**Six-axis collaborative robot arm for rental fleets**

**Who and why**
- Rental firms place arms beside people for packing, palletising and machine tending, for weeks at a time.
- Arms are moved often, knocked, and stopped in emergencies by untrained staff. Every repair day is a lost rental day.

**Performance**
- Payload 12.5 kg, gripper included, centre of gravity at the tool face, held without a time limit in any pose
- Reach 1,300 mm, from the shoulder axis to the last joint's axis
- Every joint but the elbow turns at least 300° each way; the elbow folds at least 150° from straight, either way
- Base and shoulder 100°/s, other joints 160°/s
- Measures contact forces at the tool up to 100 N and 10 Nm

**Safety**
- Emergency stops from full speed with full payload must not damage the gears
- Power off at standstill: the tool sags no more than 50 mm at full stretch
- Safety functions to ISO 13849-1, PL d, category 3

**Fits**
- Flat, closed pedestal plate: four M8 bolts on a 170 mm circle; two opposite 8 mm pins on that circle, midway between bolts
- Tool face ISO 9409-1-50-4-M6; eight-pin M8 tool socket, 12 or 24 V, 1 A
- Existing control box: 48 V DC, 615 W average

**Use**
- IP54, indoors
- Nothing outside the arm that can snag or tear
- At most 38 kg with 6 m of lead, for a two-person lift
- Brakes and drive electronics replaceable on the pedestal with hand tools

**Business**
- 5,000 arms a year
- Works cost at most €9,000
- The maker has machining, welding, sheet metal, coating, electronics and assembly. Regular suppliers cover forging, moulding, casting, rubber, extrusion, composites, springs, gears and motors.

## Design

**What full stretch asks of each joint**

Links of 612.7 and 571.55 mm and a wrist offset of 119.85 mm give a reach of 1,304 mm. The worst load pose is longer. With the wrist on the diagonal, the tool face stands √(119.85² + 116.55²) = 167 mm from the wrist 1 axis, so the payload's lever to the shoulder is 1,351 mm. That makes 12.5 × 9.81 × 1.351 = 166 Nm. With the arm's own weight I estimate 280 Nm at the shoulder, 132 at the elbow and 24 at wrist 1.

**Three joint sizes**

One joint size throughout would be cheapest to make. But gear and motor weigh 3.8 kg in the shoulder's size and 0.68 kg in the wrist's. Three large ones in the wrist add 9.3 kg at about 1.18 m, or 108 Nm at the shoulder. Medium ones still add about 36 Nm. So base and shoulder are 151 mm across, the elbow 116 and the three wrists 90.

The motors sit in the joints. Belts from the base would have to cross every turning joint.

**Gear and motor**

A planetary gear with 3 arcminutes of play would let the tool move 1.2 mm at 1,351 mm. Strain wave gears have almost none, and each comes with a crossed roller bearing that carries the next link. At 101:1 and 70% efficiency:

- Large: 4 Nm × 101 × 0.7 = 283 Nm. The gear's mean limit makes it 281, against 280 needed.
- Medium: 1.9 Nm gives 134 Nm, against 132.
- Small: 0.42 Nm gives 29.7 Nm, rated 28, against 24.

The large motor's 2,100 rpm gives 125°/s, and I limit it to 120. The others' 3,100 rpm gives 184°/s, limited to 180.

**A brake that a small magnet can lift**

Holding 280 Nm takes 2.8 Nm at the motor shaft. A plain spring-applied friction brake at 13.5 mm radius, with two faces at 0.3 friction, needs about 340 N of clamping, and its magnet must overcome that whenever the arm runs. Instead, a spring lifts a 7 mm pin between the spokes of a star on the shaft. Once the motor has taken the arm's weight off the pin, the solenoid only works against that small spring.

A star fixed to the shaft would stop the rotor dead and overload the gear. So it slips between two dry friction rings under 400 N from disc springs: 2 × 400 × 0.3 × 0.0135 × 101 = 327 Nm held at least. At 0.45 friction it is 491 Nm, and with the gear's own losses 491 / 0.7 = 701 Nm, below the gear's momentary 841. The elbow reaches 324 of 369 and the wrists 74 of 110.

Three spokes keep the star light, and leave up to 120° / 101 = 1.2° of joint movement before one meets the pin.

**Wires through the middle**

An outside cable loop would snag, and slip rings wear and cost money in six places. Each joint therefore has a hollow shaft with a cable tube inside, of 15 mm bore in the arm and 10 mm in the wrists. Two power wires and a data pair run from board to board and twist as joints turn. Ties behind the plugs keep twist and pull off the contacts. The plugs pass the bare tubes one after another, and slit grommets go in afterwards, except one at the elbow that goes in first.

**Links and seams**

The arm tubes are 110 and 86 mm across with 2.5 mm walls, in 6061-T6. Base and shoulder may stop together, so I take both full clutch torques as a bound for the upper tube: √(701² + 701²) = 991 Nm. Over a section modulus of 22,200 mm³ that is 45 MPa. The forearm tube takes up to 772 Nm from base and elbow over 13,300 mm³, or 58 MPa. Welding softens 6061-T6 to a yield of about 105 MPa, so both withstand a stop. The welds' fatigue in daily work is to be tested. Carbon tubes of the same section would save about 0.7 kg. The cost aim rules them out, since the mass limit is met without them. Extruded tube is welded to turned ends, then anodised.

Housings are die-cast in A380 with barrel walls from 3 mm up, drafted cores and 0.5 mm left on machined end faces. Five thousand arms need 30,000 housings a year, which pays for the dies. The elbow bend's inside curves through 90°, so no straight core would come out. It is gravity die-cast in A356 round a sand core.

Links join by a spigot in a collar, with radial countersunk screws. The elbow's seams have sixteen M4 screws each. With the full clutch torques of base and elbow, √(701² + 324²) = 772 Nm, a screw takes up to 4 × 772 / (16 × 0.106) = 1.8 kN, or about 235 MPa of shear at the thread root. Eight screws would see about 470 MPa. That is high, and a sheared seam would drop the arm on someone. Before release these seams must also be proof-tested. A pin clocks each seam, and a rubber band covers the screws.

The foot is also die-cast.

**Feeling force at the tool**

Estimating force from motor current would bury small contacts in gear friction. A milled 7075-T6 flexure therefore carries the tool on four spokes, 5 wide and 7 thick. At 10 Nm, two spokes each take 217 N at 23 mm radius. Over 6 mm to the root this gives 32 MPa, and 100 N adds less than 10. A 74 Nm wrist stop gives 236 MPa, or about 350 with a notch factor of 1.5 at the corners, still below the yield of about 500.

**Electronics under the caps**

Each joint has two encoders, one on the motor shaft and one on the cable tube. Two controllers compare them, and either can stop the motor and drop the brake. Apart from the disc springs, brake, encoders and board come in two kits, one for the three arm joints and one for the wrists, so a rental depot stocks few spares. Two aluminium studs under each arm board lead its heat, estimated at 5 W, toward the housing.

**Bought parts**

Gears, frameless motors, bearings, seals, disc springs, friction rings, encoders, solenoids, plugs and fasteners are bought. The friction range and the solenoid's 6 N holding force are purchase requirements.

**Assembly and repair**

Motor, gear and output flange enter each housing from the output end. Brake, encoder plate and board enter from the cap end. The modules are then joined from the foot outward, each lead being threaded while its seam is open, or at the base through the foot's open underside. Caps go on last. In the field, three to six M3 screws open a cap, with board and brake beneath. The solenoid's tail is a button that frees the brake by hand.

**Check against the brief**

- Payload: to be tested. I estimate 280 of 281 Nm at the shoulder and 132 of 134 at the elbow, which is closer than the estimate is sure. There is no margin for a tool whose weight hangs further out. If the weighed parts don't confirm both sums, that joint needs a larger gear and motor. Only 50 Nm remains to the shoulder's 330 Nm peak, so a stretched, loaded arm accelerates upward slowly.
- Reach: met, 1,304 mm.
- Travel: met, 360° each way; the elbow folds 168° either way. The wires' life in twist is to be tested.
- Speed: met, 120 and 180°/s.
- Force sensing: strength met; accuracy to be tested.
- Emergency stops: momentary gear limits met by calculation. But stops can exceed the repeated limits of 433, 204 and 54 Nm, so the number that a gear survives has to be settled with its maker before release. The pin has about 5 ms to rise between spokes at full elbow speed and needs nearly all of it. To be tested.
- Sag: missed. Shoulder, elbow and wrist 1 each settling 1.2° already give about 47 mm, and any slip of a clutch as it catches the arm adds to that, 24 mm for each degree at the shoulder. Falling freely through 1.2°, the shoulder gains 280 × 0.021 = 5.9 J. Even the full 701 Nm, 421 more than the load, takes 5.9 / 421 = 0.014 rad or 0.8° to stop it, which adds 19 mm and makes about 66. Before release, each drive board must therefore be made to short its motor's windings when power fails at standstill, so that the joint sinks slowly onto the pin. What keeps the windings shorted without the 48 V, how fast the joint then sinks, and whether the slip stays within the 3 mm left have to be worked out.
- PL d, category 3: two channels provided; to be assessed.
- Pedestal, tool face and tool socket: met, with four M8 bolt holes and a hole and slot for the 8 mm pins on 170 mm, four M6 threads on 50 mm in the face of a 63 mm spigot, and an eight-pin M8 socket fed with 12 or 24 V, 1 A.
- Supply: 48 V met; 615 W average to be tested.
- IP54: gaskets, bands and seals provided, and the pedestal plate closes the foot. To be tested.
- Nothing to snag: met, apart from the supply lead at the foot and the tool socket, which stands 7.5 mm out of the wrist. For the buyer: may the socket stay so, since a tool's plug stands out there anyway?
- Mass: 33.5 kg with 6 m of lead, met; to be confirmed on the scales.
- Repair on the pedestal: met for brakes and boards. The arm must be propped while a brake is out, and the joint's zero set again afterwards. Each brake kit therefore has a telescopic prop. It stands under the far end of the link that the brake holds, once that link has been brought level. Under the elbow it carries up to 280 / 0.613 = 457 N, and it is bought for 1,000 N at full length. The kit stays at the depot, so each cap also has a warning printed inside: a second person holds the arm up before its brake is freed by hand. A joint forced round without power must have its turn count checked.
- Cost: not costed, so €9,000 isn't shown; a full costing is due before release. Shared kits, cast housings, aluminium tubes and the small brake magnet serve it.

The model doesn't have the shorting of the motor windings or the brake kits' prop yet.

design.py (build123d, millimetres) builds the pieces and their assembly, and ends with product, the parts list, where each made piece names the folder of its shop programs. Its other words: bodies: what moves as one, the first standing still; joins: how the copies of a body hold; cables: drawn only; order: each copy with the way it comes from, and how far; show: about six seconds of the product at work; stands: false if it is held, hung or bolted down; mounted: what a wall, door or bench holds; yearly: how many are made in a year; spec: the ratings, loads, sizes and flows of such a product; tools: tool points with their payload. Part 1 of 3:

FILE: design.py
import math
from functools import cache

from build123d import *


# ---------------------------------------------------------------- axes and pose
SHOULDER_HEIGHT = 180.7
SHOULDER_OFFSET = 176  # base axis to the upper tube
UPPER_ARM = 612.7
ELBOW_OFFSET = 137  # upper tube back to the forearm tube
FOREARM = 571.55
WRIST_1 = 135.15
WRIST_2 = 119.85
WRIST_3 = 116.55
LEAN = 0.5  # upper arm from upright
FOLD = 15  # between upper arm and forearm
ELBOW_LIMIT = 168  # from straight; the module turns 360 each way, but here the folded arm meets itself
RATIO = 101  # flexspline held, circular spline turning

# ---------------------------------------------------------------- screws and fits
# The screws of gears, seams, encoder rings and force sensor go in with medium thread locker
PITCH = {2: 0.4, 2.5: 0.45, 3: 0.5, 4: 0.7, 5: 0.8, 6: 1, 8: 1.25}
CLEAR = {2: 2.4, 3: 3.4, 4: 4.5, 5: 5.5, 8: 8.5}
CAP_HEAD = {2: (3.8, 1.5), 3: (5.5, 2.5), 4: (7, 3), 5: (8.5, 4)}  # ISO 4762: head, key
COUNTERBORE = {3: 6, 4: 8, 5: 9.5}
SUNK_HEAD, SINK = 2.24, 0.3  # ISO 10642 head over thread; its depth under a collar's surface
SLIP, SPIGOT_PLAY, BOND, PRESS, BEARING_FIT = 0.04, 0.1, 0.05, 0.03, 0.01  # on the diameter
STOCK = 0.5  # left on castings where they are machined
LEAD_IN = 0.5
SQUEEZE = 0.5  # a wave washer is so much higher than its room

# ---------------------------------------------------------------- joint modules
# A module's z is its axis, toward the cap; its side port looks along x from the origin.
COLLAR_STEP, SPIGOT_STEP = 1.5, 5  # collar and spigot of a seam, under the outer radius
LEDGE, LANDS = 2, 8  # the shoulder on which a spigot stops; in a housing's port, so many lands
KEY_D, KEY_LONG, KEY_DEEP, KEY_BACK = 3, 8, 5, 3  # the radial pin that clocks a seam, and how far it lies behind the collar's end
KEY_SLOT = (KEY_D + 0.05, 5)  # width and depth of its slot in the collar
BAND_THICK, BAND_GRIP = 1.8, 0.6  # the band is drawn as moulded; on its collar the whole section moves out by the grip
BAND_LIP, BAND_SQUEEZE = 1, 0.4  # height of its lip, and how far the next piece presses that back
SEAM_GAP = 1.5  # room of the seam ring
GATE_FLAT = 1  # depth of the flat on the seam ring's rim that keeps the gate's vestige off the band
WALL, SHELF, BOSS_HIGH = 3.4, 4, 8.5  # barrel, cross walls, bosses of the gear screws
GEAR_SCREWS = 12
GEAR_PIN_D, GEAR_PIN_LONG, GEAR_PIN_PROUD = 3, 10, 5.5  # clocks gear plate and gear
WINDOW_DEEP, WINDOW_PAST, WINDOW_LEDGE = 12, 2.2, 1.5  # the leads' window in the motor's cup: its core, how far that passes the cup, and the roof beside its notch
BEARING_LIP, RETAINER_ROOM = 3, 2.5  # the rear bearing lies between a lip and a snap ring, and holds the rotor both ways
SNAP_THICK, SNAP_WIDE, SNAP_GAP, SNAP_GROOVE, SNAP_DEEP = 1.2, 2, 4, 1.3, 0.6  # its two snap rings and their grooves
CAP_WALL, CAP_DRAFT, BEAD_OUT, POCKET_R, POCKET_FLOOR = 2, 2, 1.3, 3.4, 2.4
GASKET, GASKET_GAP = 2, 1.35  # closed-cell foam, free and squeezed
SKIRT_GAP, SKIRT_IN = 0.2, 0.4  # the cap's bead reaches down over the gasket
CAP_WASHER = (3.2, 6, 0.5)  # seals the screw's hole
STAR_THICK, STAR_SPOKES, STAR_TIP, STAR_FILLET, STAR_BITE = 1.5, 3, 2.4, 6, 2.5  # the bite is how far a spoke reaches over the pin's head
PIN_D, PIN_LONG, PIN_HEAD_D, PIN_HEAD, PIN_HOLE, PIN_HOLE_DEEP = 7, 15, 13, 2.5, 4.6, 13  # the brake pin is hollow round its spring
PIN_SEAT, DRILL_POINT = 15.5, 31  # depth of the pin's reamed bore, and the slope of its floor, which centres the spring
BOSS_WALL = 2.7  # of the pin's boss, where it is cored out
STROKE, OVERTRAVEL = 3, 0.5  # the plunger seats on its pole while the pin's head is still so far off its boss
SPRING_D, SPRING_WIRE, SPRING_COILS, SPRING_FITTED, SPRING_FREE = 4.4, 0.35, 17, 17.75, 27
SOLENOID_D, SOLENOID_LONG, SOLENOID_NOSE, SOLENOID_PITCH = 13, 18, 8, 0.75
SOLENOID_POLE, ARMATURE_D, PUSH_ROD_D = 13, 6, 2
PLATE_THICK, PLATE_EDGE, SPACER, STUD, BOARD_THICK = 3, 6.5, 10, 8, 1.6
RING_HIGH, READ_GAP, HEAD_THICK, HEAD_SCREWS = 4, 0.4, 2.5, 12  # encoders
SET_SCREW, SET_ANGLE = (2.5, 4), 170  # locks an encoder ring once a feeler gauge has set its gap
POST_ANGLES, BRAKE_ANGLE, LEADS_ANGLE = (90, 210, 330), 150, 270
POST_R, POST_SPREAD = 3.1, (5, -5, 0)  # the plate's posts are oblong, to carry the board's heat and two dowels
PLATE_PIN_D, PLATE_PIN_LONG, PLATE_PIN_DEEP, PLATE_PIN_PLAY = 2, 6, 3.5, 0.02
PLATE_SLOT = 0.6  # the second dowel's slot is so much longer than wide
TUBE_FLANGE = (1.5, 0.8)  # of the cable tube's bearing: over its diameter, and thick
HEAT_D, HEAT_CIRCLE, HEAT_ANGLES, HEAT_SPIGOT = 15, 60, (225, 315), 5  # two studs under the bridge of an arm joint's board
HEAT_PAD, HEAT_GAP = 1.3, 1  # their gap pads, free and squeezed
BEND = 3.3  # a wire's bend radius over its diameter
BUS_LANES = {"red plastic": (1, 0), "black plastic": (0, 1), "grey plastic": (2, 2)}  # each wire's lane at an XT30, whose housing marks its poles, and at a Micro-Fit
DATA_WIRE, DATA_PLUG = 1.6, (3, 3.8, 4.2)  # the twisted pair and its latching plug
DATA_TURNS, DATA_RUN = (180, 50), 5.5  # behind the tie the pair turns aside to an inner or an outer socket, and runs straight into it
TIE_WIDE, TIE_THICK, TIE_HEAD, TIE_HOLE, TIE_FOOT = 2.5, 1.1, (4, 4.5, 3), 3.2, 2.8  # push-in cable ties
MOTOR_HEAD_ANGLE, OUTPUT_HEAD_ANGLE, ENCODER_SOCKET = 330, 90, 2
SOLENOID_LEADS, BRAKE_SOCKET = 30, 13.5  # the way that the solenoid's leads take
SPOT_FACE = 14
POST_THREAD = 7.5  # M3 in the posts of cap and encoder plate


class Sizes:
    def __init__(self, **sizes):
        vars(self).update(sizes)


# Brake, encoders and board: one set for the arm's joints, one for the wrist's
ARM_SET = Sizes(name="arm", shaft=25, flat=11.5, bore=20, tube=17, tube_bearing=(17, 23, 4), hub=9, posts=44, ring=39, board=96, wire=3, drop=56,
                clutch=6.8, star_hub=34, spoke=8, washer=32, washer_thick=1, lining=0.8,
                inner_socket=25.5, outer_socket=28.5, phase_socket=37.5, tie=5.2, bus_plug=(8, 10.2, 5.2), phase_plug=(8, 20.5, 8.4), contact=9,
                bearing=(30, 42, 7), seal=(35, 52, 7), circlip=(23.9, 1.2, 3, 4.4, 2, 4.2), encoder_sockets=(19, 32))
WRIST_SET = Sizes(name="wrist", shaft=17, flat=7.8, bore=14, tube=12, tube_bearing=(12, 18, 4), hub=6, posts=29.5, ring=29, board=71, wire=2, drop=39.7,
                  clutch=4.8, star_hub=24, spoke=6, washer=23, washer_thick=0.6, lining=0.5,
                  inner_socket=21, outer_socket=18, phase_socket=28, tie=3.7, bus_plug=(7.7, 6.9, 4.2), phase_plug=(7.7, 9.9, 4.2), contact=7.5,
                  bearing=(20, 32, 7), seal=(22, 35, 7), circlip=(16.2, 1, 2.3, 3.8, 1.7, 3.3), encoder_sockets=(26, 43))
PEG_D, PEG_BACK = 3, 4.7  # the peg of a wrist board's socket, behind its mouth


class Module:
    """The sizes of one joint module, and the heights along its axis that follow from them."""

    def __init__(j, **sizes):
        vars(j).update(sizes)
        j.r = j.d / 2
        j.collar_r, j.spigot_r, j.collar = j.r - COLLAR_STEP, j.r - SPIGOT_STEP, j.band - SEAM_GAP
        j.z_joint = -j.out - j.band  # where the next link's port face lies
        j.z_spline = j.z_joint + j.web
        j.z_race = j.z_spline + j.spline_wide
        j.z_hat = j.z_race + j.race_wide
        j.z_gear = j.z_hat + j.hat
        j.z_seat = j.z_gear + j.plate
        j.z_stack = j.z_seat + 2 + j.winding
        j.z_wall = j.z_stack + j.stack + j.winding + 1.5
        j.z_front = j.z_spline - j.front[2]
        j.z_bearing = j.z_wall + RETAINER_ROOM
        j.z_lip = j.z_bearing + j.set.bearing[2]
        j.z_star = j.z_lip + j.star_lift
        j.z_clutch = j.z_star - j.set.lining - j.set.washer_thick  # the shaft's shoulder
        j.z_clip = j.z_star + STAR_THICK + j.set.lining + j.set.washer_thick + 2 * j.disc[3]
        j.z_ring = j.z_star + j.set.clutch
        j.z_plate = j.z_ring + RING_HIGH + READ_GAP + HEAD_THICK
        j.z_deck = j.z_plate + PLATE_THICK
        j.z_output_ring = j.z_deck + HEAD_THICK + READ_GAP
        j.z_board = j.z_deck + SPACER
        j.z_phase = j.z_board + BOARD_THICK + j.set.phase_plug[2] / 2
        j.z_pin = j.z_star - (PIN_HEAD - STAR_THICK) / 2  # under the pin's head, brake on
        j.z_boss = j.z_pin - STROKE - OVERTRAVEL
        j.z_spring = j.z_pin - PIN_LONG + PIN_HOLE_DEEP - SPRING_FITTED
        j.z_tube = j.z_joint - j.set.hub + 1
        j.tube_long = j.z_output_ring + RING_HIGH + 0.5 - j.z_tube
        j.cup_r = j.stator / 2 + 3
        j.cap_angles = [(k + 0.5) * 360 / j.cap_screws for k in range(j.cap_screws)]
        j.gear_angles = [j.cap_angles[0] + k * 360 / GEAR_SCREWS for k in range(GEAR_SCREWS)]
        j.gear_pin_angle = j.gear_angles[7] + 180 / GEAR_SCREWS
        j.output_angles = [(k + 0.5) * 360 / j.output_screws for k in range(j.output_screws)]
        j.seam_angles = [k * 360 / j.seam_screws for k in range(j.seam_screws)]
        j.key_angle = 180 / j.seam_screws
        j.seam_thread = j.seam_screw[1] - 2


LARGE = Module(name="large", d=151, out=84, band=14, port=78, crotch=2,
               rim=53, rim_slant=18, crown=84, crown_slant=5, dome=2.5, edge=11, bead=4, cap_screws=6, pocket=6.5,
               seam_screws=16, seam_screw=(4, 10), web=10, front=(30, 42, 7), cam_seat=32, plate=4, star_lift=18.5, set=ARM_SET,
               gear=32, race=142, race_bore=88, race_wide=24.4, hat=3.6, spline=110, spline_wide=14,
               screw=5, gear_circle=132, gear_screw=40, output_circle=100, output_screw=25,
               disc=(25.4, 38, 0.7, 1), preload=(35, 41.6, 0.5, 2), pin_boss=6.5, output_screws=16, window=27, window_angle=250,
               stator=100, stack=25, winding=6, stator_rim=2.5, gap=75, rotor_bore=62, slots=24, lead=2.6)
MEDIUM = Module(name="medium", d=116, out=64, band=13, port=60, crotch=1.5,
                rim=36.5, rim_slant=22, crown=67, crown_slant=8, dome=2.2, edge=9.5, bead=3.5, cap_screws=4, pocket=6,
                seam_screws=16, seam_screw=(4, 10), web=8.5, front=(25, 37, 7), cam_seat=28, plate=3.5, star_lift=5.5, set=ARM_SET,
                gear=25, race=110, race_bore=67, race_wide=20.7, hat=3.3, spline=85, spline_wide=10,
                screw=4, gear_circle=102, gear_screw=35, output_circle=77, output_screw=20,
                disc=(25.4, 40, 0.6, 0.85), preload=(31, 36.6, 0.5, 2), pin_boss=6, output_screws=16, window=27, window_angle=LEADS_ANGLE,
                stator=80, stack=20, winding=5, stator_rim=2, gap=60, rotor_bore=49, slots=18, lead=2.2)
SMALL = Module(name="small", d=90, out=55, band=11, port=53.85, crotch=5,
               rim=28.5, rim_slant=21.5, crown=52.5, crown_slant=6, dome=1.8, edge=7, bead=3, cap_screws=3, pocket=5,
               seam_screws=8, seam_screw=(3, 8), web=7.5, front=(17, 26, 5), cam_seat=19, plate=3, star_lift=4, set=WRIST_SET,
               gear=17, race=80, race_bore=47, race_wide=17, hat=3, spline=60, spline_wide=6.5,
               screw=3, gear_circle=74, gear_screw=30, output_circle=54, output_screw=16,
               disc=(17.3, 25, 0.35, 0.5), preload=(21.4, 25.6, 0.3, 1.6), pin_boss=5.5, output_screws=20, window=14, window_angle=LEADS_ANGLE,
               stator=50, stack=14, winding=4, stator_rim=1.6, gap=35, rotor_bore=26, slots=18, lead=1.4)
LONG_PORT = WRIST_1 + SMALL.z_joint  # wrist 2's housing reaches further, to clear the forearm

# ---------------------------------------------------------------- foot, tubes, tool flange
FOOT_D, FOOT_SKIRT, FOOT_CONE, FOOT_WALL = 190, 19, 78, 4.5
FOOT_HIGH = SHOULDER_HEIGHT + LARGE.z_joint
BOLT_CIRCLE, BOLT_ANGLES, BOLT_SEAT, NOTCH_AT, NOTCH_R = 170, (45, 135, 225, 315), 21, 50, 17
DOWEL_D, DOWEL_DEEP, DOWEL_PLAY = 8, 9, 2  # hole and slot for the bench's two pins
EARTH_AT, EARTH_THREAD = (0, 80, 14), 9
EARTH_WASHER, TAG_THICK = (4.1, 7.6, 0.9), 0.8
CLIP_AT, CLIP_WIDE = (13, -79, 17.6), 9  # the clip that takes a pull on the lead
LEAD_D, LEAD_HOLE, LEAD_HEIGHT, LEAD_END = 12.1, 15, 11, -70
CONNECTOR_D, CONNECTOR_HALF, CONNECTOR_AT, CONNECTOR_TURN = 24, 66, -268, 37

UPPER_TUBE_D, FOREARM_TUBE_D = 110, 86
TUBE_WALL, TUBE_SPIGOT, TUBE_PLAY = 2.5, 10, 0.4  # the ends are welded on in a fixture and dressed flush
TUBE_ENDS = {"Shoulder flare": (LARGE, UPPER_TUBE_D, 21), "Upper arm collar": (MEDIUM, UPPER_TUBE_D, 4),  # module, tube, length of the cone
             "Elbow flare": (MEDIUM, FOREARM_TUBE_D, 16), "Forearm collar": (SMALL, FOREARM_TUBE_D, 3)}
FLARE_LAND, FLARE_NECK = 2.5, 5

TOOL_SPIGOT, TOOL_PROUD, TOOL_RECESS, TOOL_RECESS_DEEP, TOOL_CIRCLE, TOOL_PIN = 63, 6.5, 31.5, 6, 50, 6  # ISO 9409-1-50-4-M6
TOOL_ANGLES = (45, 135, 225, 315)
TOOL_END = TOOL_PROUD - WRIST_3
TOOL_FLOOR, TOOL_BACK, TOOL_NECK, TOOL_SEAL, TOOL_PILOT = -99, -105, 40, -102, 12
SOCKET_Z, SOCKET_FLAT, SOCKET_FLAT_WIDE, SOCKET_PITCH = -80.5, 43.5, 20, 0.5
FLEXURE_D, FLEXURE_THICK, WINDOW_R, WINDOW_WIDE, WINDOW_CORNER = 78, 7, 23, 12, 2
SPOKE_WIDE, GAUGE_R, GAUGE = 5, 20, (2.5, 2, 0.3)  # a gauge on top and one on a flank of each spoke, at its root
RIM_CIRCLE, RIM_ANGLES, HUB_CIRCLE, HUB_ANGLES = 70, range(0, 360, 45), 23, range(0, 360, 60)
RIM_THREAD, HUB_THREAD, HUB_SINK = 6.5, 8.1, (7.5, 2)  # the hub's screw heads are sunk, clear of the pins under the board
HUB_DOWEL, HUB_DOWEL_DEEP, HUB_DOWEL_CIRCLE, HUB_DOWEL_ANGLES = 4, 6, 27, (90, 270)  # carry the tool's torque
HUB_SLOT_WIDE, HUB_SLOT = HUB_DOWEL + 0.02, 0.4  # the pilot centres the flange, so the dowels slip into radial slots, so much longer than wide
TOOL_BOARD_D, TOOL_POSTS, TOOL_POST_ANGLES, TOOL_SPACER, TOOL_STUD = 75, 33, (22.5, 112.5, 202.5, 292.5), 5, 6
TOOL_BOARD_TOP, TOOL_SOCKET = TOOL_FLOOR + FLEXURE_THICK + TOOL_SPACER + BOARD_THICK, 29
SPOKE_ANGLES, GAUGE_SWEEP, GAUGE_NOTCH = range(0, 360, 90), 145, 4.5  # a spoke's ribbons curl so far round under the board, to a notch of that radius in its edge
GAUGE_RIBBON, GAUGE_SOCKET, GAUGE_PLUG = 0.6, 30.5, (2, 7, 2.8)
TOOL_LEAD, TOOL_LOOP, TOOL_LOOP_HIGH = (-1.5, -9), 19, 6.8  # the mouth of the bus socket; half the width of the slack loop, and its height over the board

UP = (Align.CENTER, Align.CENTER, Align.MIN)
DOWN = (Align.CENTER, Align.CENTER, Align.MAX)
ALONG_X = Location((0, 0, 0), (0, 90, 0))
FLIP = Location((0, 0, 0), (180, 0, 0))


# ---------------------------------------------------------------- sketches and holes
def slope(degrees):
    return math.tan(math.radians(degrees))


def polar(radius, degrees, *z):
    return (radius * math.cos(math.radians(degrees)), radius * math.sin(math.radians(degrees)), *z)


def circle_of(diameter, angles, z):
    return [polar(diameter / 2, a, z) for a in angles]


def corners(outline):
    """An outline whose corners may carry a third number, a chamfer or (negative) a radius, as (x, y, radius of the arc that leads there; positive turns left)."""
    path = []
    for before, (x, y, *size), after in zip(outline[-1:] + outline[:-1], outline, outline[1:] + outline[:1]):
        if not size:
            path.append((x, y, 0))
            continue
        here = Vector(x, y)
        back, on = (Vector(*before[:2]) - here).normalized(), (Vector(*after[:2]) - here).normalized()
        radius = max(-size[0], 0)
        reach = radius / slope(back.get_angle(on) / 2) if radius else size[0]
        a, b = here + back * reach, here + on * reach
        path += [(a.X, a.Y, 0), (b.X, b.Y, math.copysign(radius, on.cross(back).Z))]
    return path


def outline_sketch(outline, plane=Plane.XZ):
    path = corners(outline)
    with BuildSketch(plane) as sketch:
        with BuildLine():
            for a, b in zip(path[-1:] + path[:-1], path):
                RadiusArc(a[:2], b[:2], -b[2]) if b[2] else Line(a[:2], b[:2])
        make_face()
    return sketch.sketch


def turned(profile):
    """A solid of revolution about z from (radius, z) corners."""
    with BuildPart() as solid:
        revolve(outline_sketch(profile), Axis.Z)
    return solid.part


def sleeve(bore, outside, z0, z1):
    return [(bore / 2, z0), (outside / 2, z0), (outside / 2, z1), (bore / 2, z1)]


def drilled_depth(m, thread):
    return thread + 2 * PITCH[m]


@cache
def tapped_hole(m, thread):
    """A blind tapped hole, from z = 0 down."""
    core, deep = (m - PITCH[m]) / 2, drilled_depth(m, thread)
    return turned([(0, 0.5), (m / 2, 0.5), (m / 2, -thread), (core, -thread), (core, -deep), (0, -deep - core * slope(20))])


def reamed_hole(d, deep):
    """A blind reamed hole over its drilled lead, from z = 0 down."""
    lead = d / 2 - 0.1
    return turned([(0, 0.5), (d / 2, 0.5), (d / 2, -deep), (lead, -deep), (lead, -deep - 1), (0, -deep - 1 - lead * slope(20))])


@cache
def sunk_hole(m):
    mouth, shank = SUNK_HEAD * m / 2 + SINK, CLEAR[m] / 2
    return turned([(0, 0.2), (mouth + 0.2, 0.2), (shank, shank - mouth), (shank, -4.5), (0, -4.5)])


def radial(j, radius, z):
    """The places of a seam's screws round z, each looking outward."""
    return [Rot(0, 0, a) * Pos(radius, 0, z) * ALONG_X for a in j.seam_angles]


def collar_holes(j, face):
    return [face * place for place in radial(j, j.collar_r, j.collar / 2)]


def key_place(j, z=0):
    """The mouth of the hole of a seam's pin, on a spigot that stands on z."""
    return Rot(0, 0, j.key_angle) * Pos(j.spigot_r, 0, z + j.collar - KEY_BACK) * ALONG_X


def key_slot(j):
    with BuildPart() as slot:
        with Locations(Rot(0, 0, j.key_angle) * Pos(j.spigot_r, 0, j.collar)):
            Box(2 * SPIGOT_STEP, *KEY_SLOT, align=DOWN)
    return slot.part


@cache
def collar_cut(j):
    """What is machined off a cast collar that stands on z = 0: bore, end, outside, screw holes and the pin's slot."""
    with BuildPart() as cut:
        revolve(outline_sketch([(0, 0), (j.spigot_r, 0), (j.spigot_r, j.collar, LEAD_IN), (j.collar_r, j.collar), (j.collar_r, 0),
                                (j.r - 0.5, 0), (j.r - 0.5, j.collar + 2), (0, j.collar + 2)]), Axis.Z)
        with Locations(*collar_holes(j, Location())):
            add(sunk_hole(j.seam_screw[0]))
        add(key_slot(j))
    return cut.part


def cast_collar(j):
    return turned(sleeve(0, 2 * (j.collar_r + STOCK), 0, j.collar + STOCK))


def port_face(port):
    return Pos(port, 0, 0) * ALONG_X


def post_places(s, z, share):
    """On each post of the encoder plate, so far from its thread toward its other end."""
    return [Rot(0, 0, a) * Pos(s.posts, share * spread, z) for a, spread in zip(POST_ANGLES, POST_SPREAD)]


def plate_pins(s, z):
    return post_places(s, z, 1)[:2]


def plate_slot(s):
    """A frame on the second dowel whose x points at the first: the first places the plate, and the second only clocks it."""
    first, second = (place.position for place in plate_pins(s, 0))
    return Location(Plane(second, x_dir=first - second, z_dir=(0, 0, 1)))


def gear_pin(j, z):
    return Pos(polar(j.gear_circle / 2, j.gear_pin_angle, z))


def rim_plane(j, lift=0):
    return Plane(Pos(0, 0, j.rim) * Rot(0, -j.rim_slant, 0)).offset(lift)


def cap_seats(j, lift=0):
    """Where the heads of the cap's screws bear."""
    drop = j.dome * (j.gear_circle / j.d) ** 2 + j.pocket
    return [(x, y, round(j.crown + x * slope(j.crown_slant) - drop, 1) + lift) for x, y, _ in circle_of(j.gear_circle, j.cap_angles, 0)]


# ---------------------------------------------------------------- housings
@cache
def tee(j, port, bottom, top):
    """Barrel and side port of one diameter, with a blend that is tight in the crotch and spreads over the flanks."""
    r, spread, weights = j.r, 0.4 * j.r, (1, math.sqrt(0.5), 1)
    blends = ((-1, j.crotch), (1, 1))
    low, high = ((2 * r, way * (2 * (r + blend) - spread)) for way, blend in blends)
    with BuildPart() as barrel:
        with Locations((0, 0, bottom)):
            Cylinder(r, top - bottom, rotation=(0, 0, 180), align=UP)
        extrude(outline_sketch([(0, -spread), low, high, (0, spread)]), j.d, both=True, mode=Mode.SUBTRACT)
    with BuildPart() as branch:
        Cylinder(r, port, rotation=(0, 90, 0), align=UP)
        extrude(outline_sketch([(spread, 0), (high[1], j.d), (-1, j.d), (-1, -j.d), (-low[1], -j.d)]), j.d, both=True, mode=Mode.SUBTRACT)
    skin = [*barrel.faces().filter_by(GeomType.CYLINDER), *barrel.faces().filter_by(Axis.Z),
            *branch.faces().filter_by(GeomType.CYLINDER), *branch.faces().filter_by(Axis.X)]
    for y in (-r, r):
        flank = [Edge.make_line((0, y, -spread), (0, y, spread))]
        for way, blend in blends:
            net = [[(w, side, way * (w + size)), (w, side, way * w), (w + size, side, way * w)] for w, side, size in ((r, 0, blend), (r, y, blend), (0, y, spread))]
            skin.append(Face.make_bezier_surface(net, [[a * b for b in weights] for a in weights]))
            flank.append(Edge.make_bezier(*net[2], weights=list(weights)))
        skin.append(Face(Wire(flank)))
    return Solid(Shell(skin))


def barrel_bore(j, z):
    return j.r - WALL - (j.r - z) * slope(1.1)


def leads_window(j):
    """The core of the window in the motor's cup, which the phase plug passes broadside, nose up"""
    with BuildPart() as window:
        with BuildSketch() as plan:
            with Locations((j.stator / 2, 0)):
                Rectangle(WINDOW_DEEP, j.window)
            with Locations(Rot(0, 0, 180)):
                Circle(j.cup_r + WINDOW_PAST, mode=Mode.INTERSECT)
            fillet(plan.vertices(), 1.5)
        extrude(amount=j.z_wall - j.z_seat + STOCK, taper=1.2)
    return window.part


@cache
def gear_room(j):
    """The cored room of gear, motor and rear bearing"""
    race, stator, bearing, lip = j.race / 2 - 0.3, j.stator / 2 - 0.3, j.set.bearing[1] / 2 - 0.3, j.set.bearing[1] / 2 - BEARING_LIP
    with BuildPart() as room:
        revolve(outline_sketch([(0, -j.out - STOCK), (race, -j.out - STOCK), (race - 1, j.z_seat - STOCK, -1), (stator, j.z_seat - STOCK), (stator - 1, j.z_wall, -1),
                                (bearing, j.z_wall), (bearing - 0.5, j.z_lip - STOCK), (lip, j.z_lip - STOCK), (lip - 0.3, j.z_lip + 2), (0, j.z_lip + 2)]), Axis.Z)
        with Locations(Pos(0, 0, j.z_seat - STOCK) * Rot(0, 0, j.window_angle)):
            add(leads_window(j))
        if j is LARGE:  # cored leads of the gear screws' holes
            with Locations(*circle_of(j.gear_circle, j.gear_angles, j.z_seat - STOCK)):
                Cone(2, 1.65, BOSS_HIGH - 1, align=UP)
        else:  # a flute cores out the foot of the brake pin's boss
            with BuildSketch(Plane.XY.offset(j.z_seat - STOCK).rotated((0, 0, BRAKE_ANGLE))):
                with Locations((j.stator / 2, 0)):
                    SlotCenterToCenter(2 * j.set.posts - j.stator, 2 * (j.pin_boss - BOSS_WALL))
            extrude(amount=j.z_boss - PIN_SEAT - SHELF - j.z_seat, taper=1.2)
    return room.part


@cache
def cap_room(j):
    """The cored room round the motor's cup and under the cap"""
    floor, deck, cup, boss, top = j.z_seat + SHELF, j.z_wall + SHELF, j.cup_r, j.set.bearing[1] / 2 + 2.2, j.crown + 10
    with BuildPart() as room:
        revolve(outline_sketch([(0, j.z_lip + 2), (boss, j.z_lip + 2, -1), (boss + 0.4, deck, -1), (cup, deck, -2), (cup + 1, floor, -1),
                                (barrel_bore(j, floor), floor, -1), (barrel_bore(j, top), top), (0, top)]), Axis.Z)
        with BuildSketch(Plane.XY.offset(j.z_wall - STOCK).rotated((0, 0, j.window_angle))):  # the notch in the window's roof, by which the phase plug rises
            with Locations((cup, 0)):
                RectangleRounded(2 * cup - j.stator, j.window - 2 * WINDOW_LEDGE, 1)
        extrude(amount=SHELF + 2 * STOCK, taper=-3)
    return room.part


@cache
def port_room(j, port):
    """The cored room of the side port, which opens into the barrel above the gear"""
    sill, mouth, floor = j.z_seat + BOSS_HIGH + 1, j.spigot_r - 0.4, 0.5 * j.r if j is SMALL else 0.36 * j.r
    with BuildPart() as room:
        with Locations(ALONG_X):
            add(turned([(0, floor), (mouth - (port + j.collar - floor) * slope(1.3), floor), (mouth, port + j.collar + STOCK), (0, port + j.collar + STOCK)]))
        with BuildSketch(Plane.YZ.offset(port + STOCK)):  # flat ribs, whose milled ends are the spigot's shoulder
            with PolarLocations(j.spigot_r, LANDS):
                Rectangle(2 * LEDGE, j.r / 5)
        extrude(amount=port + STOCK - floor, dir=(-1, 0, 0), taper=-1.3, mode=Mode.SUBTRACT)
        revolve(outline_sketch([(0, -j.out), (j.race / 2 + 2.8, -j.out), (j.race / 2 + 2.8, sill - 1.5), (barrel_bore(j, sill) + 1, sill - slope(3)),
                                (barrel_bore(j, sill), sill), (barrel_bore(j, j.r), j.r), (0, j.r)]), Axis.Z, mode=Mode.SUBTRACT)  # a land blunts the sill's edge
        for x, y, _ in circle_of(j.d - 3, j.cap_angles, 0):  # the wall stays behind the cap's posts that stand in the opening
            if x > 0.6 * j.r:
                back = math.copysign(4.7 * x / j.r, y)
                extrude(outline_sketch([(0, y), (x, y), (x - 2.5, y + back), (0, y + 1.7 * back)], Plane.XY), j.r, both=True, mode=Mode.SUBTRACT)
    return room.part


@cache
def housing_bosses(j):
    """Bosses of the gear screws and the brake pin, and posts for the cap and the encoder plate"""
    foot, circle = j.z_seat + 1, j.gear_circle / 2
    with BuildPart() as bosses:
        for angle, (_, _, top) in zip(j.cap_angles, cap_seats(j, -POCKET_FLOOR)):  # webs from the cap's posts to the wall
            with BuildSketch(Plane.XY.offset(foot).rotated((0, 0, angle))):
                with Locations((circle + 8, 0)):
                    Rectangle(18, 2 * (2.4 + (top - foot) * slope(1)))
            extrude(amount=top - foot, taper=1)
        split(bisect_by=rim_plane(j, -1.5), keep=Keep.BOTTOM)
        with BuildSketch(Plane.XY.offset(foot)):
            with Locations(*[Rot(0, 0, a) * Pos(circle + 6, 0) for a in j.gear_angles if a not in j.cap_angles]):
                SlotCenterToCenter(15 if j is SMALL else 12, 2 * j.screw + 1)
        extrude(amount=BOSS_HIGH - 1, taper=3)
        Cylinder(j.r - 1.5, 2 * j.d, mode=Mode.INTERSECT)
        pin_boss, high = polar(j.set.posts, BRAKE_ANGLE, j.z_boss + STOCK), j.z_plate + STOCK - foot
        for (x, y, top), radius in [*((at, POST_R) for at in cap_seats(j, -POCKET_FLOOR)), (pin_boss, j.pin_boss)]:
            with Locations((x, y, foot)):
                Cone(radius + (top - foot) * slope(1), radius, top - foot, align=UP)
        with BuildSketch(Plane.XY.offset(foot)):
            with Locations(*post_places(j.set, 0, 0.5)):
                SlotCenterToCenter(POST_SPREAD[0], 2 * (POST_R + high * slope(1)), rotation=90)
        extrude(amount=high, taper=1)
        with Locations(pin_boss):  # cored lead of the brake pin's bore
            Cone(PIN_D / 2 - 1.1, PIN_D / 2 - 0.4, PIN_SEAT, align=DOWN, mode=Mode.SUBTRACT)
    return bosses.part


@cache
def housing_casting(j, port):
    with BuildPart() as casting:
        add(tee(j, port, -j.out - STOCK, j.crown + 10))
        split(bisect_by=rim_plane(j), keep=Keep.BOTTOM)
        with Locations(port_face(port)):
            add(cast_collar(j))
        add(port_room(j, port), mode=Mode.SUBTRACT)
        add(cap_room(j), mode=Mode.SUBTRACT)
        add(housing_bosses(j))
        add(gear_room(j), mode=Mode.SUBTRACT)
    return casting.part


def housing_seats(j):
    """The output end and the seats of gear, stator and rear bearing, from the outside in"""
    shoulder, bearing = j.z_stack + j.stack, j.set.bearing[1] / 2
    return [(j.r + 1, -j.out), (j.race / 2, -j.out, LEAD_IN), (j.race / 2, j.z_seat), (j.stator / 2, j.z_seat, LEAD_IN), (j.stator / 2, shoulder),
            (bearing + LEAD_IN, shoulder), (bearing + LEAD_IN, j.z_wall), (bearing, j.z_wall + LEAD_IN), (bearing, j.z_lip), (0, j.z_lip)]


def housing_groove(j):
    """Of the rear bearing's outer snap ring: diameter, from, to."""
    return j.set.bearing[1] + 2 * SNAP_DEEP, j.z_bearing - SNAP_GROOVE, j.z_bearing


def faced_bosses(j):
    """The posts of the encoder plate and the boss of the brake pin, which are spot-faced to height from the output end."""
    return [*post_places(j.set, j.z_plate, 0.5), Pos(polar(j.set.posts, BRAKE_ANGLE, j.z_boss))]


def gear_thread(j):
    return BOSS_HIGH + 2


@cache
def make_housing(j, port=None):
    port, lead = port or j.port, PIN_D / 2 - 0.05
    pin_bore = turned([(0, 1), (PIN_D / 2, 1), (PIN_D / 2, -PIN_SEAT), (lead, -PIN_SEAT), (0, -PIN_SEAT - lead * slope(DRILL_POINT))])
    with BuildPart() as housing:
        add(housing_casting(j, port))
        revolve(outline_sketch([*housing_seats(j), (0, -j.out - 2), (j.r + 1, -j.out - 2)]), Axis.Z, mode=Mode.SUBTRACT)
        revolve(outline_sketch(sleeve(0, *housing_groove(j))), Axis.Z, mode=Mode.SUBTRACT)
        with Locations(port_face(port)):
            add(collar_cut(j), mode=Mode.SUBTRACT)
        with Locations(*faced_bosses(j)):
            Cylinder(SPOT_FACE / 2, 2 * STOCK, align=UP, mode=Mode.SUBTRACT)
        with Locations(*[Pos(at) * FLIP for at in circle_of(j.gear_circle, j.gear_angles, j.z_seat)]):
            add(tapped_hole(j.screw, gear_thread(j)), mode=Mode.SUBTRACT)
        with Locations(*cap_seats(j, -POCKET_FLOOR), *circle_of(2 * j.set.posts, POST_ANGLES, j.z_plate)):
            add(tapped_hole(3, POST_THREAD), mode=Mode.SUBTRACT)
        with Locations(faced_bosses(j)[-1]):
            add(pin_bore, mode=Mode.SUBTRACT)
        with Locations(*plate_pins(j.set, j.z_plate)):
            Cylinder(PLATE_PIN_D / 2, PLATE_PIN_DEEP, align=DOWN, mode=Mode.SUBTRACT)
        with Locations(gear_pin(j, j.z_seat)):
            Cylinder(GEAR_PIN_D / 2, SHELF + 1, align=UP, mode=Mode.SUBTRACT)
    return housing.part


# ---------------------------------------------------------------- caps and seams
def cap_dome(j, inset):
    """The cap's drafted wall and slanted, crowned top, or the same so far inside."""
    low = j.rim - j.r * slope(j.rim_slant) - 5
    crown = Pos(0, 0, j.crown) * Rot(0, -j.crown_slant, 0)
    with BuildPart() as dome:
        with Locations((0, 0, low)):
            Cone(j.r - inset, j.r - inset - j.r * slope(CAP_DRAFT) * 1.5, j.r * 1.5, rotation=(0, 0, 180), align=UP)
        with BuildSketch(Plane(crown * Rot(90, 0, 0))):
            with BuildLine():
                arc = Bezier((0, -inset), (-0.6 * j.r, -inset), (-1.2 * j.r, -inset - 1.44 * j.dome))
                Polyline(arc @ 1, ((arc @ 1).X, j.d), (0, j.d), arc @ 0)
            make_face()
        revolve(axis=crown.z_axis, mode=Mode.SUBTRACT)
        fillet([edge for edge in dome.edges() if edge.length > j.d and edge.center().Z > j.rim], j.edge - inset)
    return dome.part


def cap_pockets(j, grow, lift):
    """The notches of the screw heads; grown, the bosses behind them."""
    with BuildPart() as pockets:
        for angle, seat in zip(j.cap_angles, cap_seats(j, lift)):
            with BuildSketch(Plane(Pos(seat) * Rot(0, 0, angle) * Pos(8, 0, 0))):
                SlotCenterToCenter(16, 2 * (POCKET_R + grow))
            extrude(amount=14, taper=-3)
    return pockets.part


@cache
def cap_outside(j):
    with BuildPart() as cap:
        with Locations((0, 0, j.rim)):
            Cone(j.r + BEAD_OUT + j.r * slope(1), j.r + BEAD_OUT - j.r * slope(1), j.d)
        split(bisect_by=rim_plane(j, GASKET_GAP + j.bead), keep=Keep.BOTTOM)
        fillet(cap.faces().filter_by(GeomType.PLANE).sort_by(Axis.Z)[-1].edges(), BEAD_OUT)
        add(cap_dome(j, 0))
        add(cap_pockets(j, 0, 0), mode=Mode.SUBTRACT)
    return cap.part


@cache
def cap_inside(j):
    with BuildPart() as room:
        with Locations((0, 0, j.rim)):  # room of the gasket, inside the skirt
            Cylinder(j.r - SKIRT_IN, j.d)
        split(bisect_by=rim_plane(j, GASKET_GAP), keep=Keep.BOTTOM)
        add(cap_dome(j, CAP_WALL))
        add(cap_pockets(j, 1.6, -POCKET_FLOOR), mode=Mode.SUBTRACT)
        with Locations(*cap_seats(j)):
            Cylinder(CLEAR[3] / 2, POCKET_FLOOR, align=DOWN)
    return room.part


@cache
def make_cap(j):
    with BuildPart() as cap:
        add(cap_outside(j))
        split(bisect_by=rim_plane(j, SKIRT_GAP))
        add(cap_inside(j), mode=Mode.SUBTRACT)
    return cap.part


def gasket_axes(j):
    """Half axes of the gasket's outer and inner edge on the slanted rim."""
    return [(r / math.cos(math.radians(j.rim_slant)), r) for r in (j.r - SKIRT_IN - 0.3, j.r - 3.2)]


@cache
def make_cap_gasket(j):
    outer, inner = gasket_axes(j)
    with BuildPart() as gasket:
        with BuildSketch():
            Ellipse(*outer)
            Ellipse(*inner, mode=Mode.SUBTRACT)
        extrude(amount=GASKET)
    return gasket.part


@cache
def make_seam_band(j):
    """Stretched on, it stands 0.3 proud, and the greased tip of its lip runs 0.7 to 1 inside the next piece's edge."""
    bore, end = j.collar_r - BAND_GRIP, j.band + BAND_SQUEEZE - BAND_LIP
    return turned([(bore, 0), (bore + BAND_THICK, 0, -0.5), (bore + BAND_THICK, end, -0.5), (bore + 1.1, end),
                   (bore + 0.8, end + BAND_LIP), (bore + 0.5, end + BAND_LIP), (bore, end)])


@cache
def make_seam_ring(j):
    rim = j.collar_r - 0.2
    with BuildPart() as ring:
        revolve(outline_sketch(sleeve(2 * j.spigot_r + 0.3, 2 * rim, 0, SEAM_GAP - 0.2)), Axis.Z)
        split(bisect_by=Plane.YZ.offset(rim - GATE_FLAT), keep=Keep.BOTTOM)
    return ring.part


# ---------------------------------------------------------------- turned pieces of a joint
def output_flange_profile(j):
    """The front bearing's outer ring slides in its pocket, on a wave washer."""
    rim, top, hub, floor = j.spigot_r - SPIGOT_PLAY / 2, -j.out - 0.5, j.z_joint - j.set.hub, j.z_front - j.preload[3]
    bearing, tube = (j.front[1] + BEARING_FIT) / 2, (j.set.tube - BEARING_FIT + BOND) / 2
    return [(j.set.tube / 2 - 1, hub, 0.4), (bearing + 3, hub, 1), (bearing + 3, j.z_joint, -1), (rim, j.z_joint, 0.3), (rim, top, 0.3),
            (j.spline / 2, top, LEAD_IN), (j.spline / 2, j.z_spline), (bearing, j.z_spline, LEAD_IN), (bearing, floor),
            (tube, floor, LEAD_IN), (tube, j.z_tube), (j.set.tube / 2 - 1, j.z_tube)]


def output_head_seat(j):
    return j.z_joint + j.screw + 0.3


@cache
def make_output_flange(j):
    with BuildPart() as flange:
        revolve(outline_sketch(output_flange_profile(j)), Axis.Z)
        with Locations(*circle_of(j.output_circle, j.output_angles, output_head_seat(j))):
            Cylinder(CLEAR[j.screw] / 2, j.web, align=UP, mode=Mode.SUBTRACT)
            Cylinder(COUNTERBORE[j.screw] / 2, j.web, align=DOWN, mode=Mode.SUBTRACT)
        with Locations(*radial(j, j.spigot_r, j.z_joint + j.collar / 2)):
            add(tapped_hole(j.seam_screw[0], j.seam_thread), mode=Mode.SUBTRACT)
        with Locations(key_place(j, j.z_joint)):
            Cylinder(KEY_D / 2, KEY_DEEP, align=DOWN, mode=Mode.SUBTRACT)
    return flange.part


def seal_seat(j):
    return j.z_seat - 1.5 - j.set.seal[2]


def gear_plate_profile(j):
    shaft, seal, rim = j.set.seal[0] / 2, j.set.seal[1] / 2, (j.race - SPIGOT_PLAY) / 2
    return [(seal, seal_seat(j), LEAD_IN), (seal + 2.2, seal_seat(j), 0.3), (seal + 2.2, j.z_gear), (rim, j.z_gear, 0.3), (rim, j.z_seat, 0.8),
            (shaft + 2.5, j.z_seat, 0.3), (shaft + 2.5, j.z_seat - 1.5), (seal, j.z_seat - 1.5)]


@cache
def make_gear_plate(j):
    with BuildPart() as plate:
        revolve(outline_sketch(gear_plate_profile(j)), Axis.Z)
        with Locations(*circle_of(j.gear_circle, j.gear_angles, j.z_seat)):
            Hole(CLEAR[j.screw] / 2)
        with Locations(gear_pin(j, j.z_seat)):
            Hole((GEAR_PIN_D + SPIGOT_PLAY) / 2)
    return plate.part


def shaft_steps(j):
    """The motor shaft's diameters from the output end: (diameter, from, to)."""
    main = j.set.seal[0]
    sizes = (j.front[0] + BEARING_FIT, j.cam_seat + PRESS, main, main + 2.5, main - BOND, j.set.bearing[0] + BEARING_FIT, j.set.shaft - SLIP)
    ends = (j.z_front, j.z_spline, j.z_race, j.z_seat + 0.5, j.z_seat + 3, j.z_bearing, j.z_clutch, j.z_ring + RING_HIGH + 0.5)
    return list(zip(sizes, ends, ends[1:]))


def motor_shaft_profile(j, stock=0):
    steps, bore = shaft_steps(j), j.set.bore / 2
    profile = [(bore, steps[0][1], 0.3)]
    for k, (d, start, end) in enumerate(steps):
        r, edge = (size + stock * (k != 3) for size in (d / 2, 0.3))
        profile += [(r, start, edge) if k <= 3 else (r, start), (r, end, edge) if k >= 3 else (r, end)]
    return [*profile, (bore, steps[-1][2], 0.3)]


def circlip_groove(j):
    """DIN 471: diameter, from, to."""
    return j.set.circlip[0], j.z_clip - 0.1, j.z_clip + j.set.circlip[1]


def shaft_groove(j):
    """Of the rear bearing's inner snap ring: diameter, from, to."""
    return j.set.bearing[0] - 2 * SNAP_DEEP, j.z_lip, j.z_lip + SNAP_GROOVE


@cache
def make_motor_shaft(j):
    with BuildPart() as shaft:
        revolve(outline_sketch(motor_shaft_profile(j)), Axis.Z)
        for d, start, end in (circlip_groove(j), shaft_groove(j)):
            revolve(outline_sketch(sleeve(d, d + 4, start, end)), Axis.Z, mode=Mode.SUBTRACT)
        with Locations((j.set.flat, 0, j.z_clutch)):  # drives the clutch washers, and seats the encoder ring's set screw
            Box(j.set.shaft, j.set.shaft, j.set.shaft, align=(Align.MIN, Align.CENTER, Align.MIN), mode=Mode.SUBTRACT)
    return shaft.part


def rotor_hub_profile(j):
    bore, seat, start, end = j.set.seal[0] / 2, (j.rotor_bore - BOND) / 2, shaft_steps(j)[4][1], j.z_stack + j.stack + 1
    return [(bore, start, LEAD_IN), (seat + 1.5, start, 0.3), (seat + 1.5, j.z_stack), (seat, j.z_stack), (seat, end, LEAD_IN), (bore, end, 0.3)]


@cache
def make_rotor_hub(j):
    return turned(rotor_hub_profile(j))


def cable_tube_profile(j):
    bore, outside = j.set.tube / 2 - 1, (j.set.tube - BEARING_FIT) / 2
    return [(bore, 0, 0.2), (outside, 0, 0.4), (outside, j.tube_long, 0.4), (bore, j.tube_long, 0.2)]


@cache
def make_cable_tube(j):
    return turned(cable_tube_profile(j))


# ---------------------------------------------------------------- brake, encoder plate and board
def star_bore(s):
    return s.shaft + 0.1


@cache
def make_brake_star(s):
    """A narrow hub with three tapered spokes: it is light, and its spokes spring when the pin stops it dead."""
    root, tip = s.star_hub / 2, s.posts - PIN_HEAD_D / 2 + STAR_BITE
    heel = (s.spoke + (s.spoke - STAR_TIP) * root / (tip - root)) / 2
    spoke = outline_sketch([(0, -heel), (tip, -STAR_TIP / 2, -1), (tip, STAR_TIP / 2, -1), (0, heel)], Plane.XY)
    with BuildPart() as star:
        with BuildSketch() as plan:
            Circle(root)
            with PolarLocations(0, STAR_SPOKES):
                add(spoke)
            fillet([corner for corner in plan.vertices() if Vector(corner).length < root + 1], STAR_FILLET)
        extrude(amount=STAR_THICK)
        Hole(star_bore(s) / 2)
    return star.part


def washer_flat(s):
    return s.flat + 0.05


@cache
def make_clutch_washer(s):
    """One behind each friction ring. It turns with the shaft, so that nothing rubs on the shoulder, the springs or the circlip."""
    with BuildPart() as washer:
        Cylinder(s.washer / 2, s.washer_thick, align=UP)
        with BuildSketch():
            Circle(star_bore(s) / 2)
            split(bisect_by=Plane.YZ.offset(washer_flat(s)), keep=Keep.BOTTOM)
        extrude(amount=s.washer_thick, mode=Mode.SUBTRACT)
    return washer.part


@cache
def make_friction_ring(s):
    return make_washer(star_bore(s) + 0.1, s.washer, s.lining)


def brake_pin_profile(stock=0):
    shank = (PIN_D - 0.05) / 2 + stock
    return [(0, -PIN_LONG), (shank, -PIN_LONG, 0.3), (shank, 0), (PIN_HEAD_D / 2, 0), (PIN_HEAD_D / 2, PIN_HEAD, 0.3), (0, PIN_HEAD)]


@cache
def make_brake_pin():
    with BuildPart() as pin:
        revolve(outline_sketch(brake_pin_profile()), Axis.Z)
        with Locations((0, 0, -PIN_LONG)):
            Cylinder(PIN_HOLE / 2, PIN_HOLE_DEEP, align=UP, mode=Mode.SUBTRACT)
    return pin.part


@cache
def make_brake_spring():
    return turned(sleeve(SPRING_D - 2 * SPRING_WIRE, SPRING_D, 0, SPRING_FITTED))


def encoder_plate_outline(s):
    """A kite whose rounded corners lie round the three posts and the solenoid."""
    centres = [Vector(polar(s.posts, a)) for a in sorted((*POST_ANGLES, BRAKE_ANGLE))]
    outline = []
    for before, here, after in zip(centres[-1:] + centres[:-1], centres, centres[1:] + centres[:1]):
        a, b = (here - before).normalized(), (here - after).normalized()
        corner = here + (a + b) * (PLATE_EDGE / a.cross(b).length)
        outline.append((corner.X, corner.Y, -PLATE_EDGE))
    return outline


def head_screws(s, angle=0):
    return [(Rot(0, 0, angle) * Pos(s.ring / 2 + 3.5, side * HEAD_SCREWS / 2)).position for side in (-1, 1)]


@cache
def make_encoder_plate(s):
    with BuildPart() as plate:
        extrude(outline_sketch(encoder_plate_outline(s), Plane.XY), PLATE_THICK)
        Hole((s.tube_bearing[1] - BEARING_FIT) / 2)
        with Locations(plate_pins(s, 0)[0]):
            Hole((PLATE_PIN_D + PLATE_PIN_PLAY) / 2)
        with BuildSketch(Plane(plate_slot(s))):
            SlotCenterToCenter(PLATE_SLOT, PLATE_PIN_D + PLATE_PIN_PLAY)
        extrude(amount=PLATE_THICK, mode=Mode.SUBTRACT)
        if s is ARM_SET:
            with Locations(*circle_of(HEAT_CIRCLE, HEAT_ANGLES, 0)):
                Hole(HEAT_SPIGOT / 2)
        with Locations(*circle_of(2 * s.posts, POST_ANGLES, 0)):
            Hole(CLEAR[3] / 2)
        with Locations(polar(s.posts, BRAKE_ANGLE, 0)):
            Hole(SOLENOID_NOSE / 2)
        with Locations(*head_screws(s, MOTOR_HEAD_ANGLE), *head_screws(s, OUTPUT_HEAD_ANGLE)):
            Hole(1)
    return plate.part


def heat_stud_profile():
    spigot, end, top = (HEAT_SPIGOT + PRESS) / 2, 0.2 - PLATE_THICK, SPACER - HEAT_GAP
    return [(0, end), (spigot, end, 0.3), (spigot, 0), (HEAT_D / 2, 0, 0.3), (HEAT_D / 2, top, 0.3), (0, top)]


@cache
def make_heat_stud():
    return turned(heat_stud_profile())


def solenoid_leads(s):
    """A frame on the solenoid's axis whose x runs along its leads."""
    return Pos(polar(s.posts, BRAKE_ANGLE)) * Rot(0, 0, SOLENOID_LEADS)


def board_notches(s):
    """Round notches in the board's edge, (x, y, radius): for the solenoid, and for the cap's posts at elbow and wrist."""
    j = SMALL if s is WRIST_SET else MEDIUM
    posts = [polar(j.gear_circle / 2, a, 4.5) for a in j.cap_angles]
    return [polar(s.posts + 2, BRAKE_ANGLE, SOLENOID_D / 2 + 3), *posts]

def lanes(s):
    """The two power wires and the data pair, side by side: the y and the diameter of each."""
    pitch = s.wire + 0.1
    return (-pitch / 2, s.wire), (pitch / 2, s.wire), (pitch + DATA_WIRE / 2, DATA_WIRE)


def lane_height(s):
    return TIE_THICK + s.wire / 2


def bus_sockets(s):
    """The mouths of a drive board's inner and outer power socket, which look along x."""
    return Pos(-s.inner_socket, 0), Pos(s.outer_socket, 0)


def tie_place(s, socket):
    """Close behind the power plug, so that the tied wires also keep that in."""
    return socket * Pos(s.bus_plug[0] + s.tie, 0)


def data_socket(s, socket, turn):
    radius = BEND * DATA_WIRE
    return tie_place(s, socket) * Pos(0, lanes(s)[2][0] + radius) * Rot(0, 0, -turn) * Pos(-DATA_RUN, -radius)


@cache
def make_drive_board(s):
    with BuildPart() as board:
        Cylinder(s.board / 2, BOARD_THICK, align=UP)
        Hole(s.tube / 2 + 0.3)  # the cable tube's grommet goes in through it
        with Locations(*[tie_place(s, socket) for socket in bus_sockets(s)]):
            Hole(TIE_HOLE / 2)
        for x, y, radius in board_notches(s):
            with Locations((x, y)):
                Hole(radius)
        with Locations(*circle_of(2 * s.posts, POST_ANGLES, 0)):
            Hole(1.6)
        if s is WRIST_SET:
            with Locations((-s.inner_socket - PEG_BACK, 0), (s.outer_socket - PEG_BACK, 0), polar(s.phase_socket - PEG_BACK, LEADS_ANGLE)):
                Hole(PEG_D / 2)
    return board.part


# ---------------------------------------------------------------- foot
def foot_notches(inset):
    """The four V-shaped bolt pockets; inset, the bulges that they make inside."""
    at = NOTCH_AT - inset
    with BuildPart() as notches:
        for angle in BOLT_ANGLES:
            floor = Plane.XY.offset(BOLT_SEAT - inset).rotated((0, 0, angle - 45))
            extrude(outline_sketch([(at, at, -NOTCH_R - inset), (FOOT_D / 2, at), (FOOT_D / 2, FOOT_D / 2), (at, FOOT_D / 2)], floor),
                    FOOT_HIGH - BOLT_SEAT + inset, taper=-1)
    return notches.part


@cache
def foot_outside():
    j, r = LARGE, FOOT_D / 2
    with BuildPart() as foot:
        revolve(outline_sketch([(0, -STOCK), (r, -STOCK), (r - 0.4, FOOT_SKIRT, -6), (j.r + 0.15, FOOT_CONE, -8), (j.r, FOOT_HIGH), (j.collar_r + 0.7, FOOT_HIGH),
                                (j.collar_r + 0.3, FOOT_HIGH + j.collar + STOCK), (0, FOOT_HIGH + j.collar + STOCK)]), Axis.Z)
        add(foot_notches(0), mode=Mode.SUBTRACT)
    return foot.part


@cache
def foot_room():
    j, r = LARGE, FOOT_D / 2 - FOOT_WALL
    hollow = turned([(0, -STOCK), (r, -STOCK), (r - 0.7, FOOT_SKIRT - 1, -3), (j.spigot_r - 0.6, FOOT_CONE + 1), (j.spigot_r - LEDGE, FOOT_HIGH - 2.5),
                     (j.spigot_r - LEDGE - 0.4, FOOT_HIGH + j.collar + STOCK), (0, FOOT_HIGH + j.collar + STOCK)])
    with BuildPart() as room:
        add(hollow)
        add(foot_notches(FOOT_WALL), mode=Mode.SUBTRACT)
        with Locations(*circle_of(BOLT_CIRCLE, BOLT_ANGLES, -STOCK)):
            Cone(8, 8.8, BOLT_SEAT - 2, align=UP, mode=Mode.SUBTRACT)
        with Locations(*circle_of(BOLT_CIRCLE, (0, 180), -STOCK)):
            Cone(6.2, 7.2, FOOT_CONE, align=UP, mode=Mode.SUBTRACT)
        with Locations(*circle_of(BOLT_CIRCLE + 9, (0, 180), -STOCK)):
            Cone(6.2, 7.2, FOOT_SKIRT + 10, align=UP, mode=Mode.SUBTRACT)
        with Locations(*circle_of(BOLT_CIRCLE, BOLT_ANGLES, -STOCK)):  # cored leads of the bolt and pin holes
            Cone(3.8, 3.1, BOLT_SEAT - 1.5, align=UP)
        with Locations(*circle_of(BOLT_CIRCLE, (0, 180), -STOCK)):
            Cone(3.8, 3, FOOT_CONE - 25, align=UP)
        add(hollow, mode=Mode.INTERSECT)
        with Locations(EARTH_AT, CLIP_AT):
            Cone(4.5, 5.8, FOOT_CONE - CLIP_AT[2], align=UP, mode=Mode.SUBTRACT)
    return room.part


LEAD_PLACE = Pos(0, -FOOT_D / 2, LEAD_HEIGHT) * Rot(90, 0, 0)


@cache
def make_foot():
    with BuildPart() as foot:
        add(foot_outside())
        add(foot_room(), mode=Mode.SUBTRACT)
        split(bisect_by=Plane.XY)
        with Locations((0, 0, FOOT_HIGH)):
            add(collar_cut(LARGE), mode=Mode.SUBTRACT)
        with Locations(*circle_of(BOLT_CIRCLE, BOLT_ANGLES, 0)):
            Hole(CLEAR[8] / 2)
        with BuildSketch():
            with Locations((BOLT_CIRCLE / 2, 0)):
                Circle(DOWEL_D / 2)
            with Locations((-BOLT_CIRCLE / 2, 0)):
                SlotCenterToCenter(DOWEL_PLAY, DOWEL_D)
        extrude(amount=DOWEL_DEEP, mode=Mode.SUBTRACT)
        with Locations(Pos(EARTH_AT) * FLIP, Pos(CLIP_AT) * FLIP):
            add(tapped_hole(4, EARTH_THREAD), mode=Mode.SUBTRACT)
        with Locations(LEAD_PLACE):
            Cylinder(LEAD_HOLE / 2, 20, mode=Mode.SUBTRACT)
    return foot.part


# ---------------------------------------------------------------- elbow and arm tubes
ELBOW_FACES = (Pos(0, 0, MEDIUM.port), port_face(MEDIUM.port))


def elbow_bend(radius):
    with BuildPart() as bend:
        with BuildSketch(Plane.XY.offset(MEDIUM.port)):
            Circle(radius)
        revolve(axis=Axis((MEDIUM.port, 0, MEDIUM.port), (0, -1, 0)), revolution_arc=90)
    return bend.part


@cache
def elbow_room():
    """The cored inside of the elbow"""
    bore = MEDIUM.spigot_r - LEDGE
    with BuildPart() as room:
        add(elbow_bend(bore))
        with Locations(*ELBOW_FACES):
            Cylinder(bore, MEDIUM.collar + 15, align=UP)
    return room.part


@cache
def make_elbow():
    with BuildPart() as elbow:
        add(elbow_bend(MEDIUM.r))
        with Locations(*ELBOW_FACES):
            add(cast_collar(MEDIUM))
        add(elbow_room(), mode=Mode.SUBTRACT)
        with Locations(*ELBOW_FACES):
            add(collar_cut(MEDIUM), mode=Mode.SUBTRACT)
    return elbow.part


def end_length(name):
    """From a port's face to where the plain tube begins."""
    j, _, cone = TUBE_ENDS[name]
    return j.band + FLARE_LAND + cone + FLARE_NECK


def end_bores(name):
    """The radii of a tube end's mouth and throat."""
    j, tube, _ = TUBE_ENDS[name]
    return j.spigot_r - 8, tube / 2 - TUBE_WALL - 3


def end_tie(name):
    """The mouth of the hole for the lead's tie, which the tube covers. It lies on the side of the caps that the lead goes to, and its x runs along the tube"""
    side = 1 if name == "Elbow flare" else -1
    return Pos(side * end_bores(name)[1], 0, end_length(name) + TUBE_SPIGOT / 2) * Rot(0, -90 * side, 0)


def tube_end_profile(name):
    j, tube, cone = TUBE_ENDS[name]
    spigot, land, butt, inside = j.spigot_r - SPIGOT_PLAY / 2, j.band + FLARE_LAND, end_length(name), tube / 2 - TUBE_WALL - TUBE_PLAY / 2
    mouth, throat = end_bores(name)
    return [(mouth, 0, LEAD_IN), (spigot, 0, 0.3), (spigot, j.band), (j.r, j.band, 0.3), (j.r, land, -3), (tube / 2, land + cone, -min(cone, 10)),
            (tube / 2, butt), (inside, butt), (inside, butt + TUBE_SPIGOT, 0.8), (throat, butt + TUBE_SPIGOT, LEAD_IN),
            (throat, land + 1 + abs(mouth - throat)), (mouth, land + 1)]


@cache
def make_tube_end(name):
    j = TUBE_ENDS[name][0]
    with BuildPart() as end:
        revolve(outline_sketch(tube_end_profile(name)), Axis.Z)
        with Locations(*radial(j, j.spigot_r, j.collar / 2)):
            Cylinder(j.seam_screw[0] / 2, 20, mode=Mode.SUBTRACT)
        with Locations(key_place(j)):
            Cylinder(KEY_D / 2, KEY_DEEP, align=DOWN, mode=Mode.SUBTRACT)
        with Locations(end_tie(name)):
            Cylinder(TIE_HOLE / 2, TUBE_SPIGOT, mode=Mode.SUBTRACT)
    return end.part


UPPER_TUBE_LONG = UPPER_ARM - LARGE.port - MEDIUM.port - end_length("Shoulder flare") - end_length("Upper arm collar")
FOREARM_TUBE_LONG = FOREARM - MEDIUM.port - SMALL.port - end_length("Elbow flare") - end_length("Forearm collar")


def make_upper_tube():
    return turned(sleeve(UPPER_TUBE_D - 2 * TUBE_WALL, UPPER_TUBE_D, 0, UPPER_TUBE_LONG))


def make_forearm_tube():
    return turned(sleeve(FOREARM_TUBE_D - 2 * TUBE_WALL, FOREARM_TUBE_D, 0, FOREARM_TUBE_LONG))


# ---------------------------------------------------------------- tool flange with its force sensor
SOCKET_PLACE = Pos(-SOCKET_FLAT, 0, SOCKET_Z) * Rot(0, -90, 0)
TOOL_COLLAR = Pos(0, 0, SMALL.z_joint)
GAUGE_SEATS = (Pos(GAUGE_R, 0, TOOL_FLOOR + FLEXURE_THICK), Pos(GAUGE_R, SPOKE_WIDE / 2, TOOL_FLOOR + FLEXURE_THICK / 2) * Rot(-90, 0, 0))
GAUGE_SOCKETS = [Rot(0, 0, angle + GAUGE_SWEEP) * Pos(GAUGE_SOCKET, 0) for angle in SPOKE_ANGLES]
TOOL_HOLES = [*circle_of(TOOL_CIRCLE, TOOL_ANGLES, -WRIST_3), (-TOOL_CIRCLE / 2, 0, -WRIST_3)]


def tool_housing_profile():
    j, neck, well, relief = SMALL, TOOL_NECK / 2 + 0.25, TOOL_SPIGOT / 2 + 0.5, WINDOW_R + WINDOW_WIDE / 2 + 1
    top, room = j.z_joint + j.collar, FLEXURE_D / 2
    return [(well, TOOL_END, 0.3), (j.r, TOOL_END, -2), (j.r, j.z_joint, 0.3), (j.collar_r, j.z_joint), (j.collar_r, top), (j.spigot_r, top, LEAD_IN),
            (j.spigot_r, j.z_joint), (room, j.z_joint), (room, TOOL_FLOOR), (relief, TOOL_FLOOR), (relief, TOOL_FLOOR - 0.7), (neck, TOOL_FLOOR - 0.7),
            (neck, TOOL_BACK + 0.5, 0.8), (well, TOOL_BACK + 0.5)]
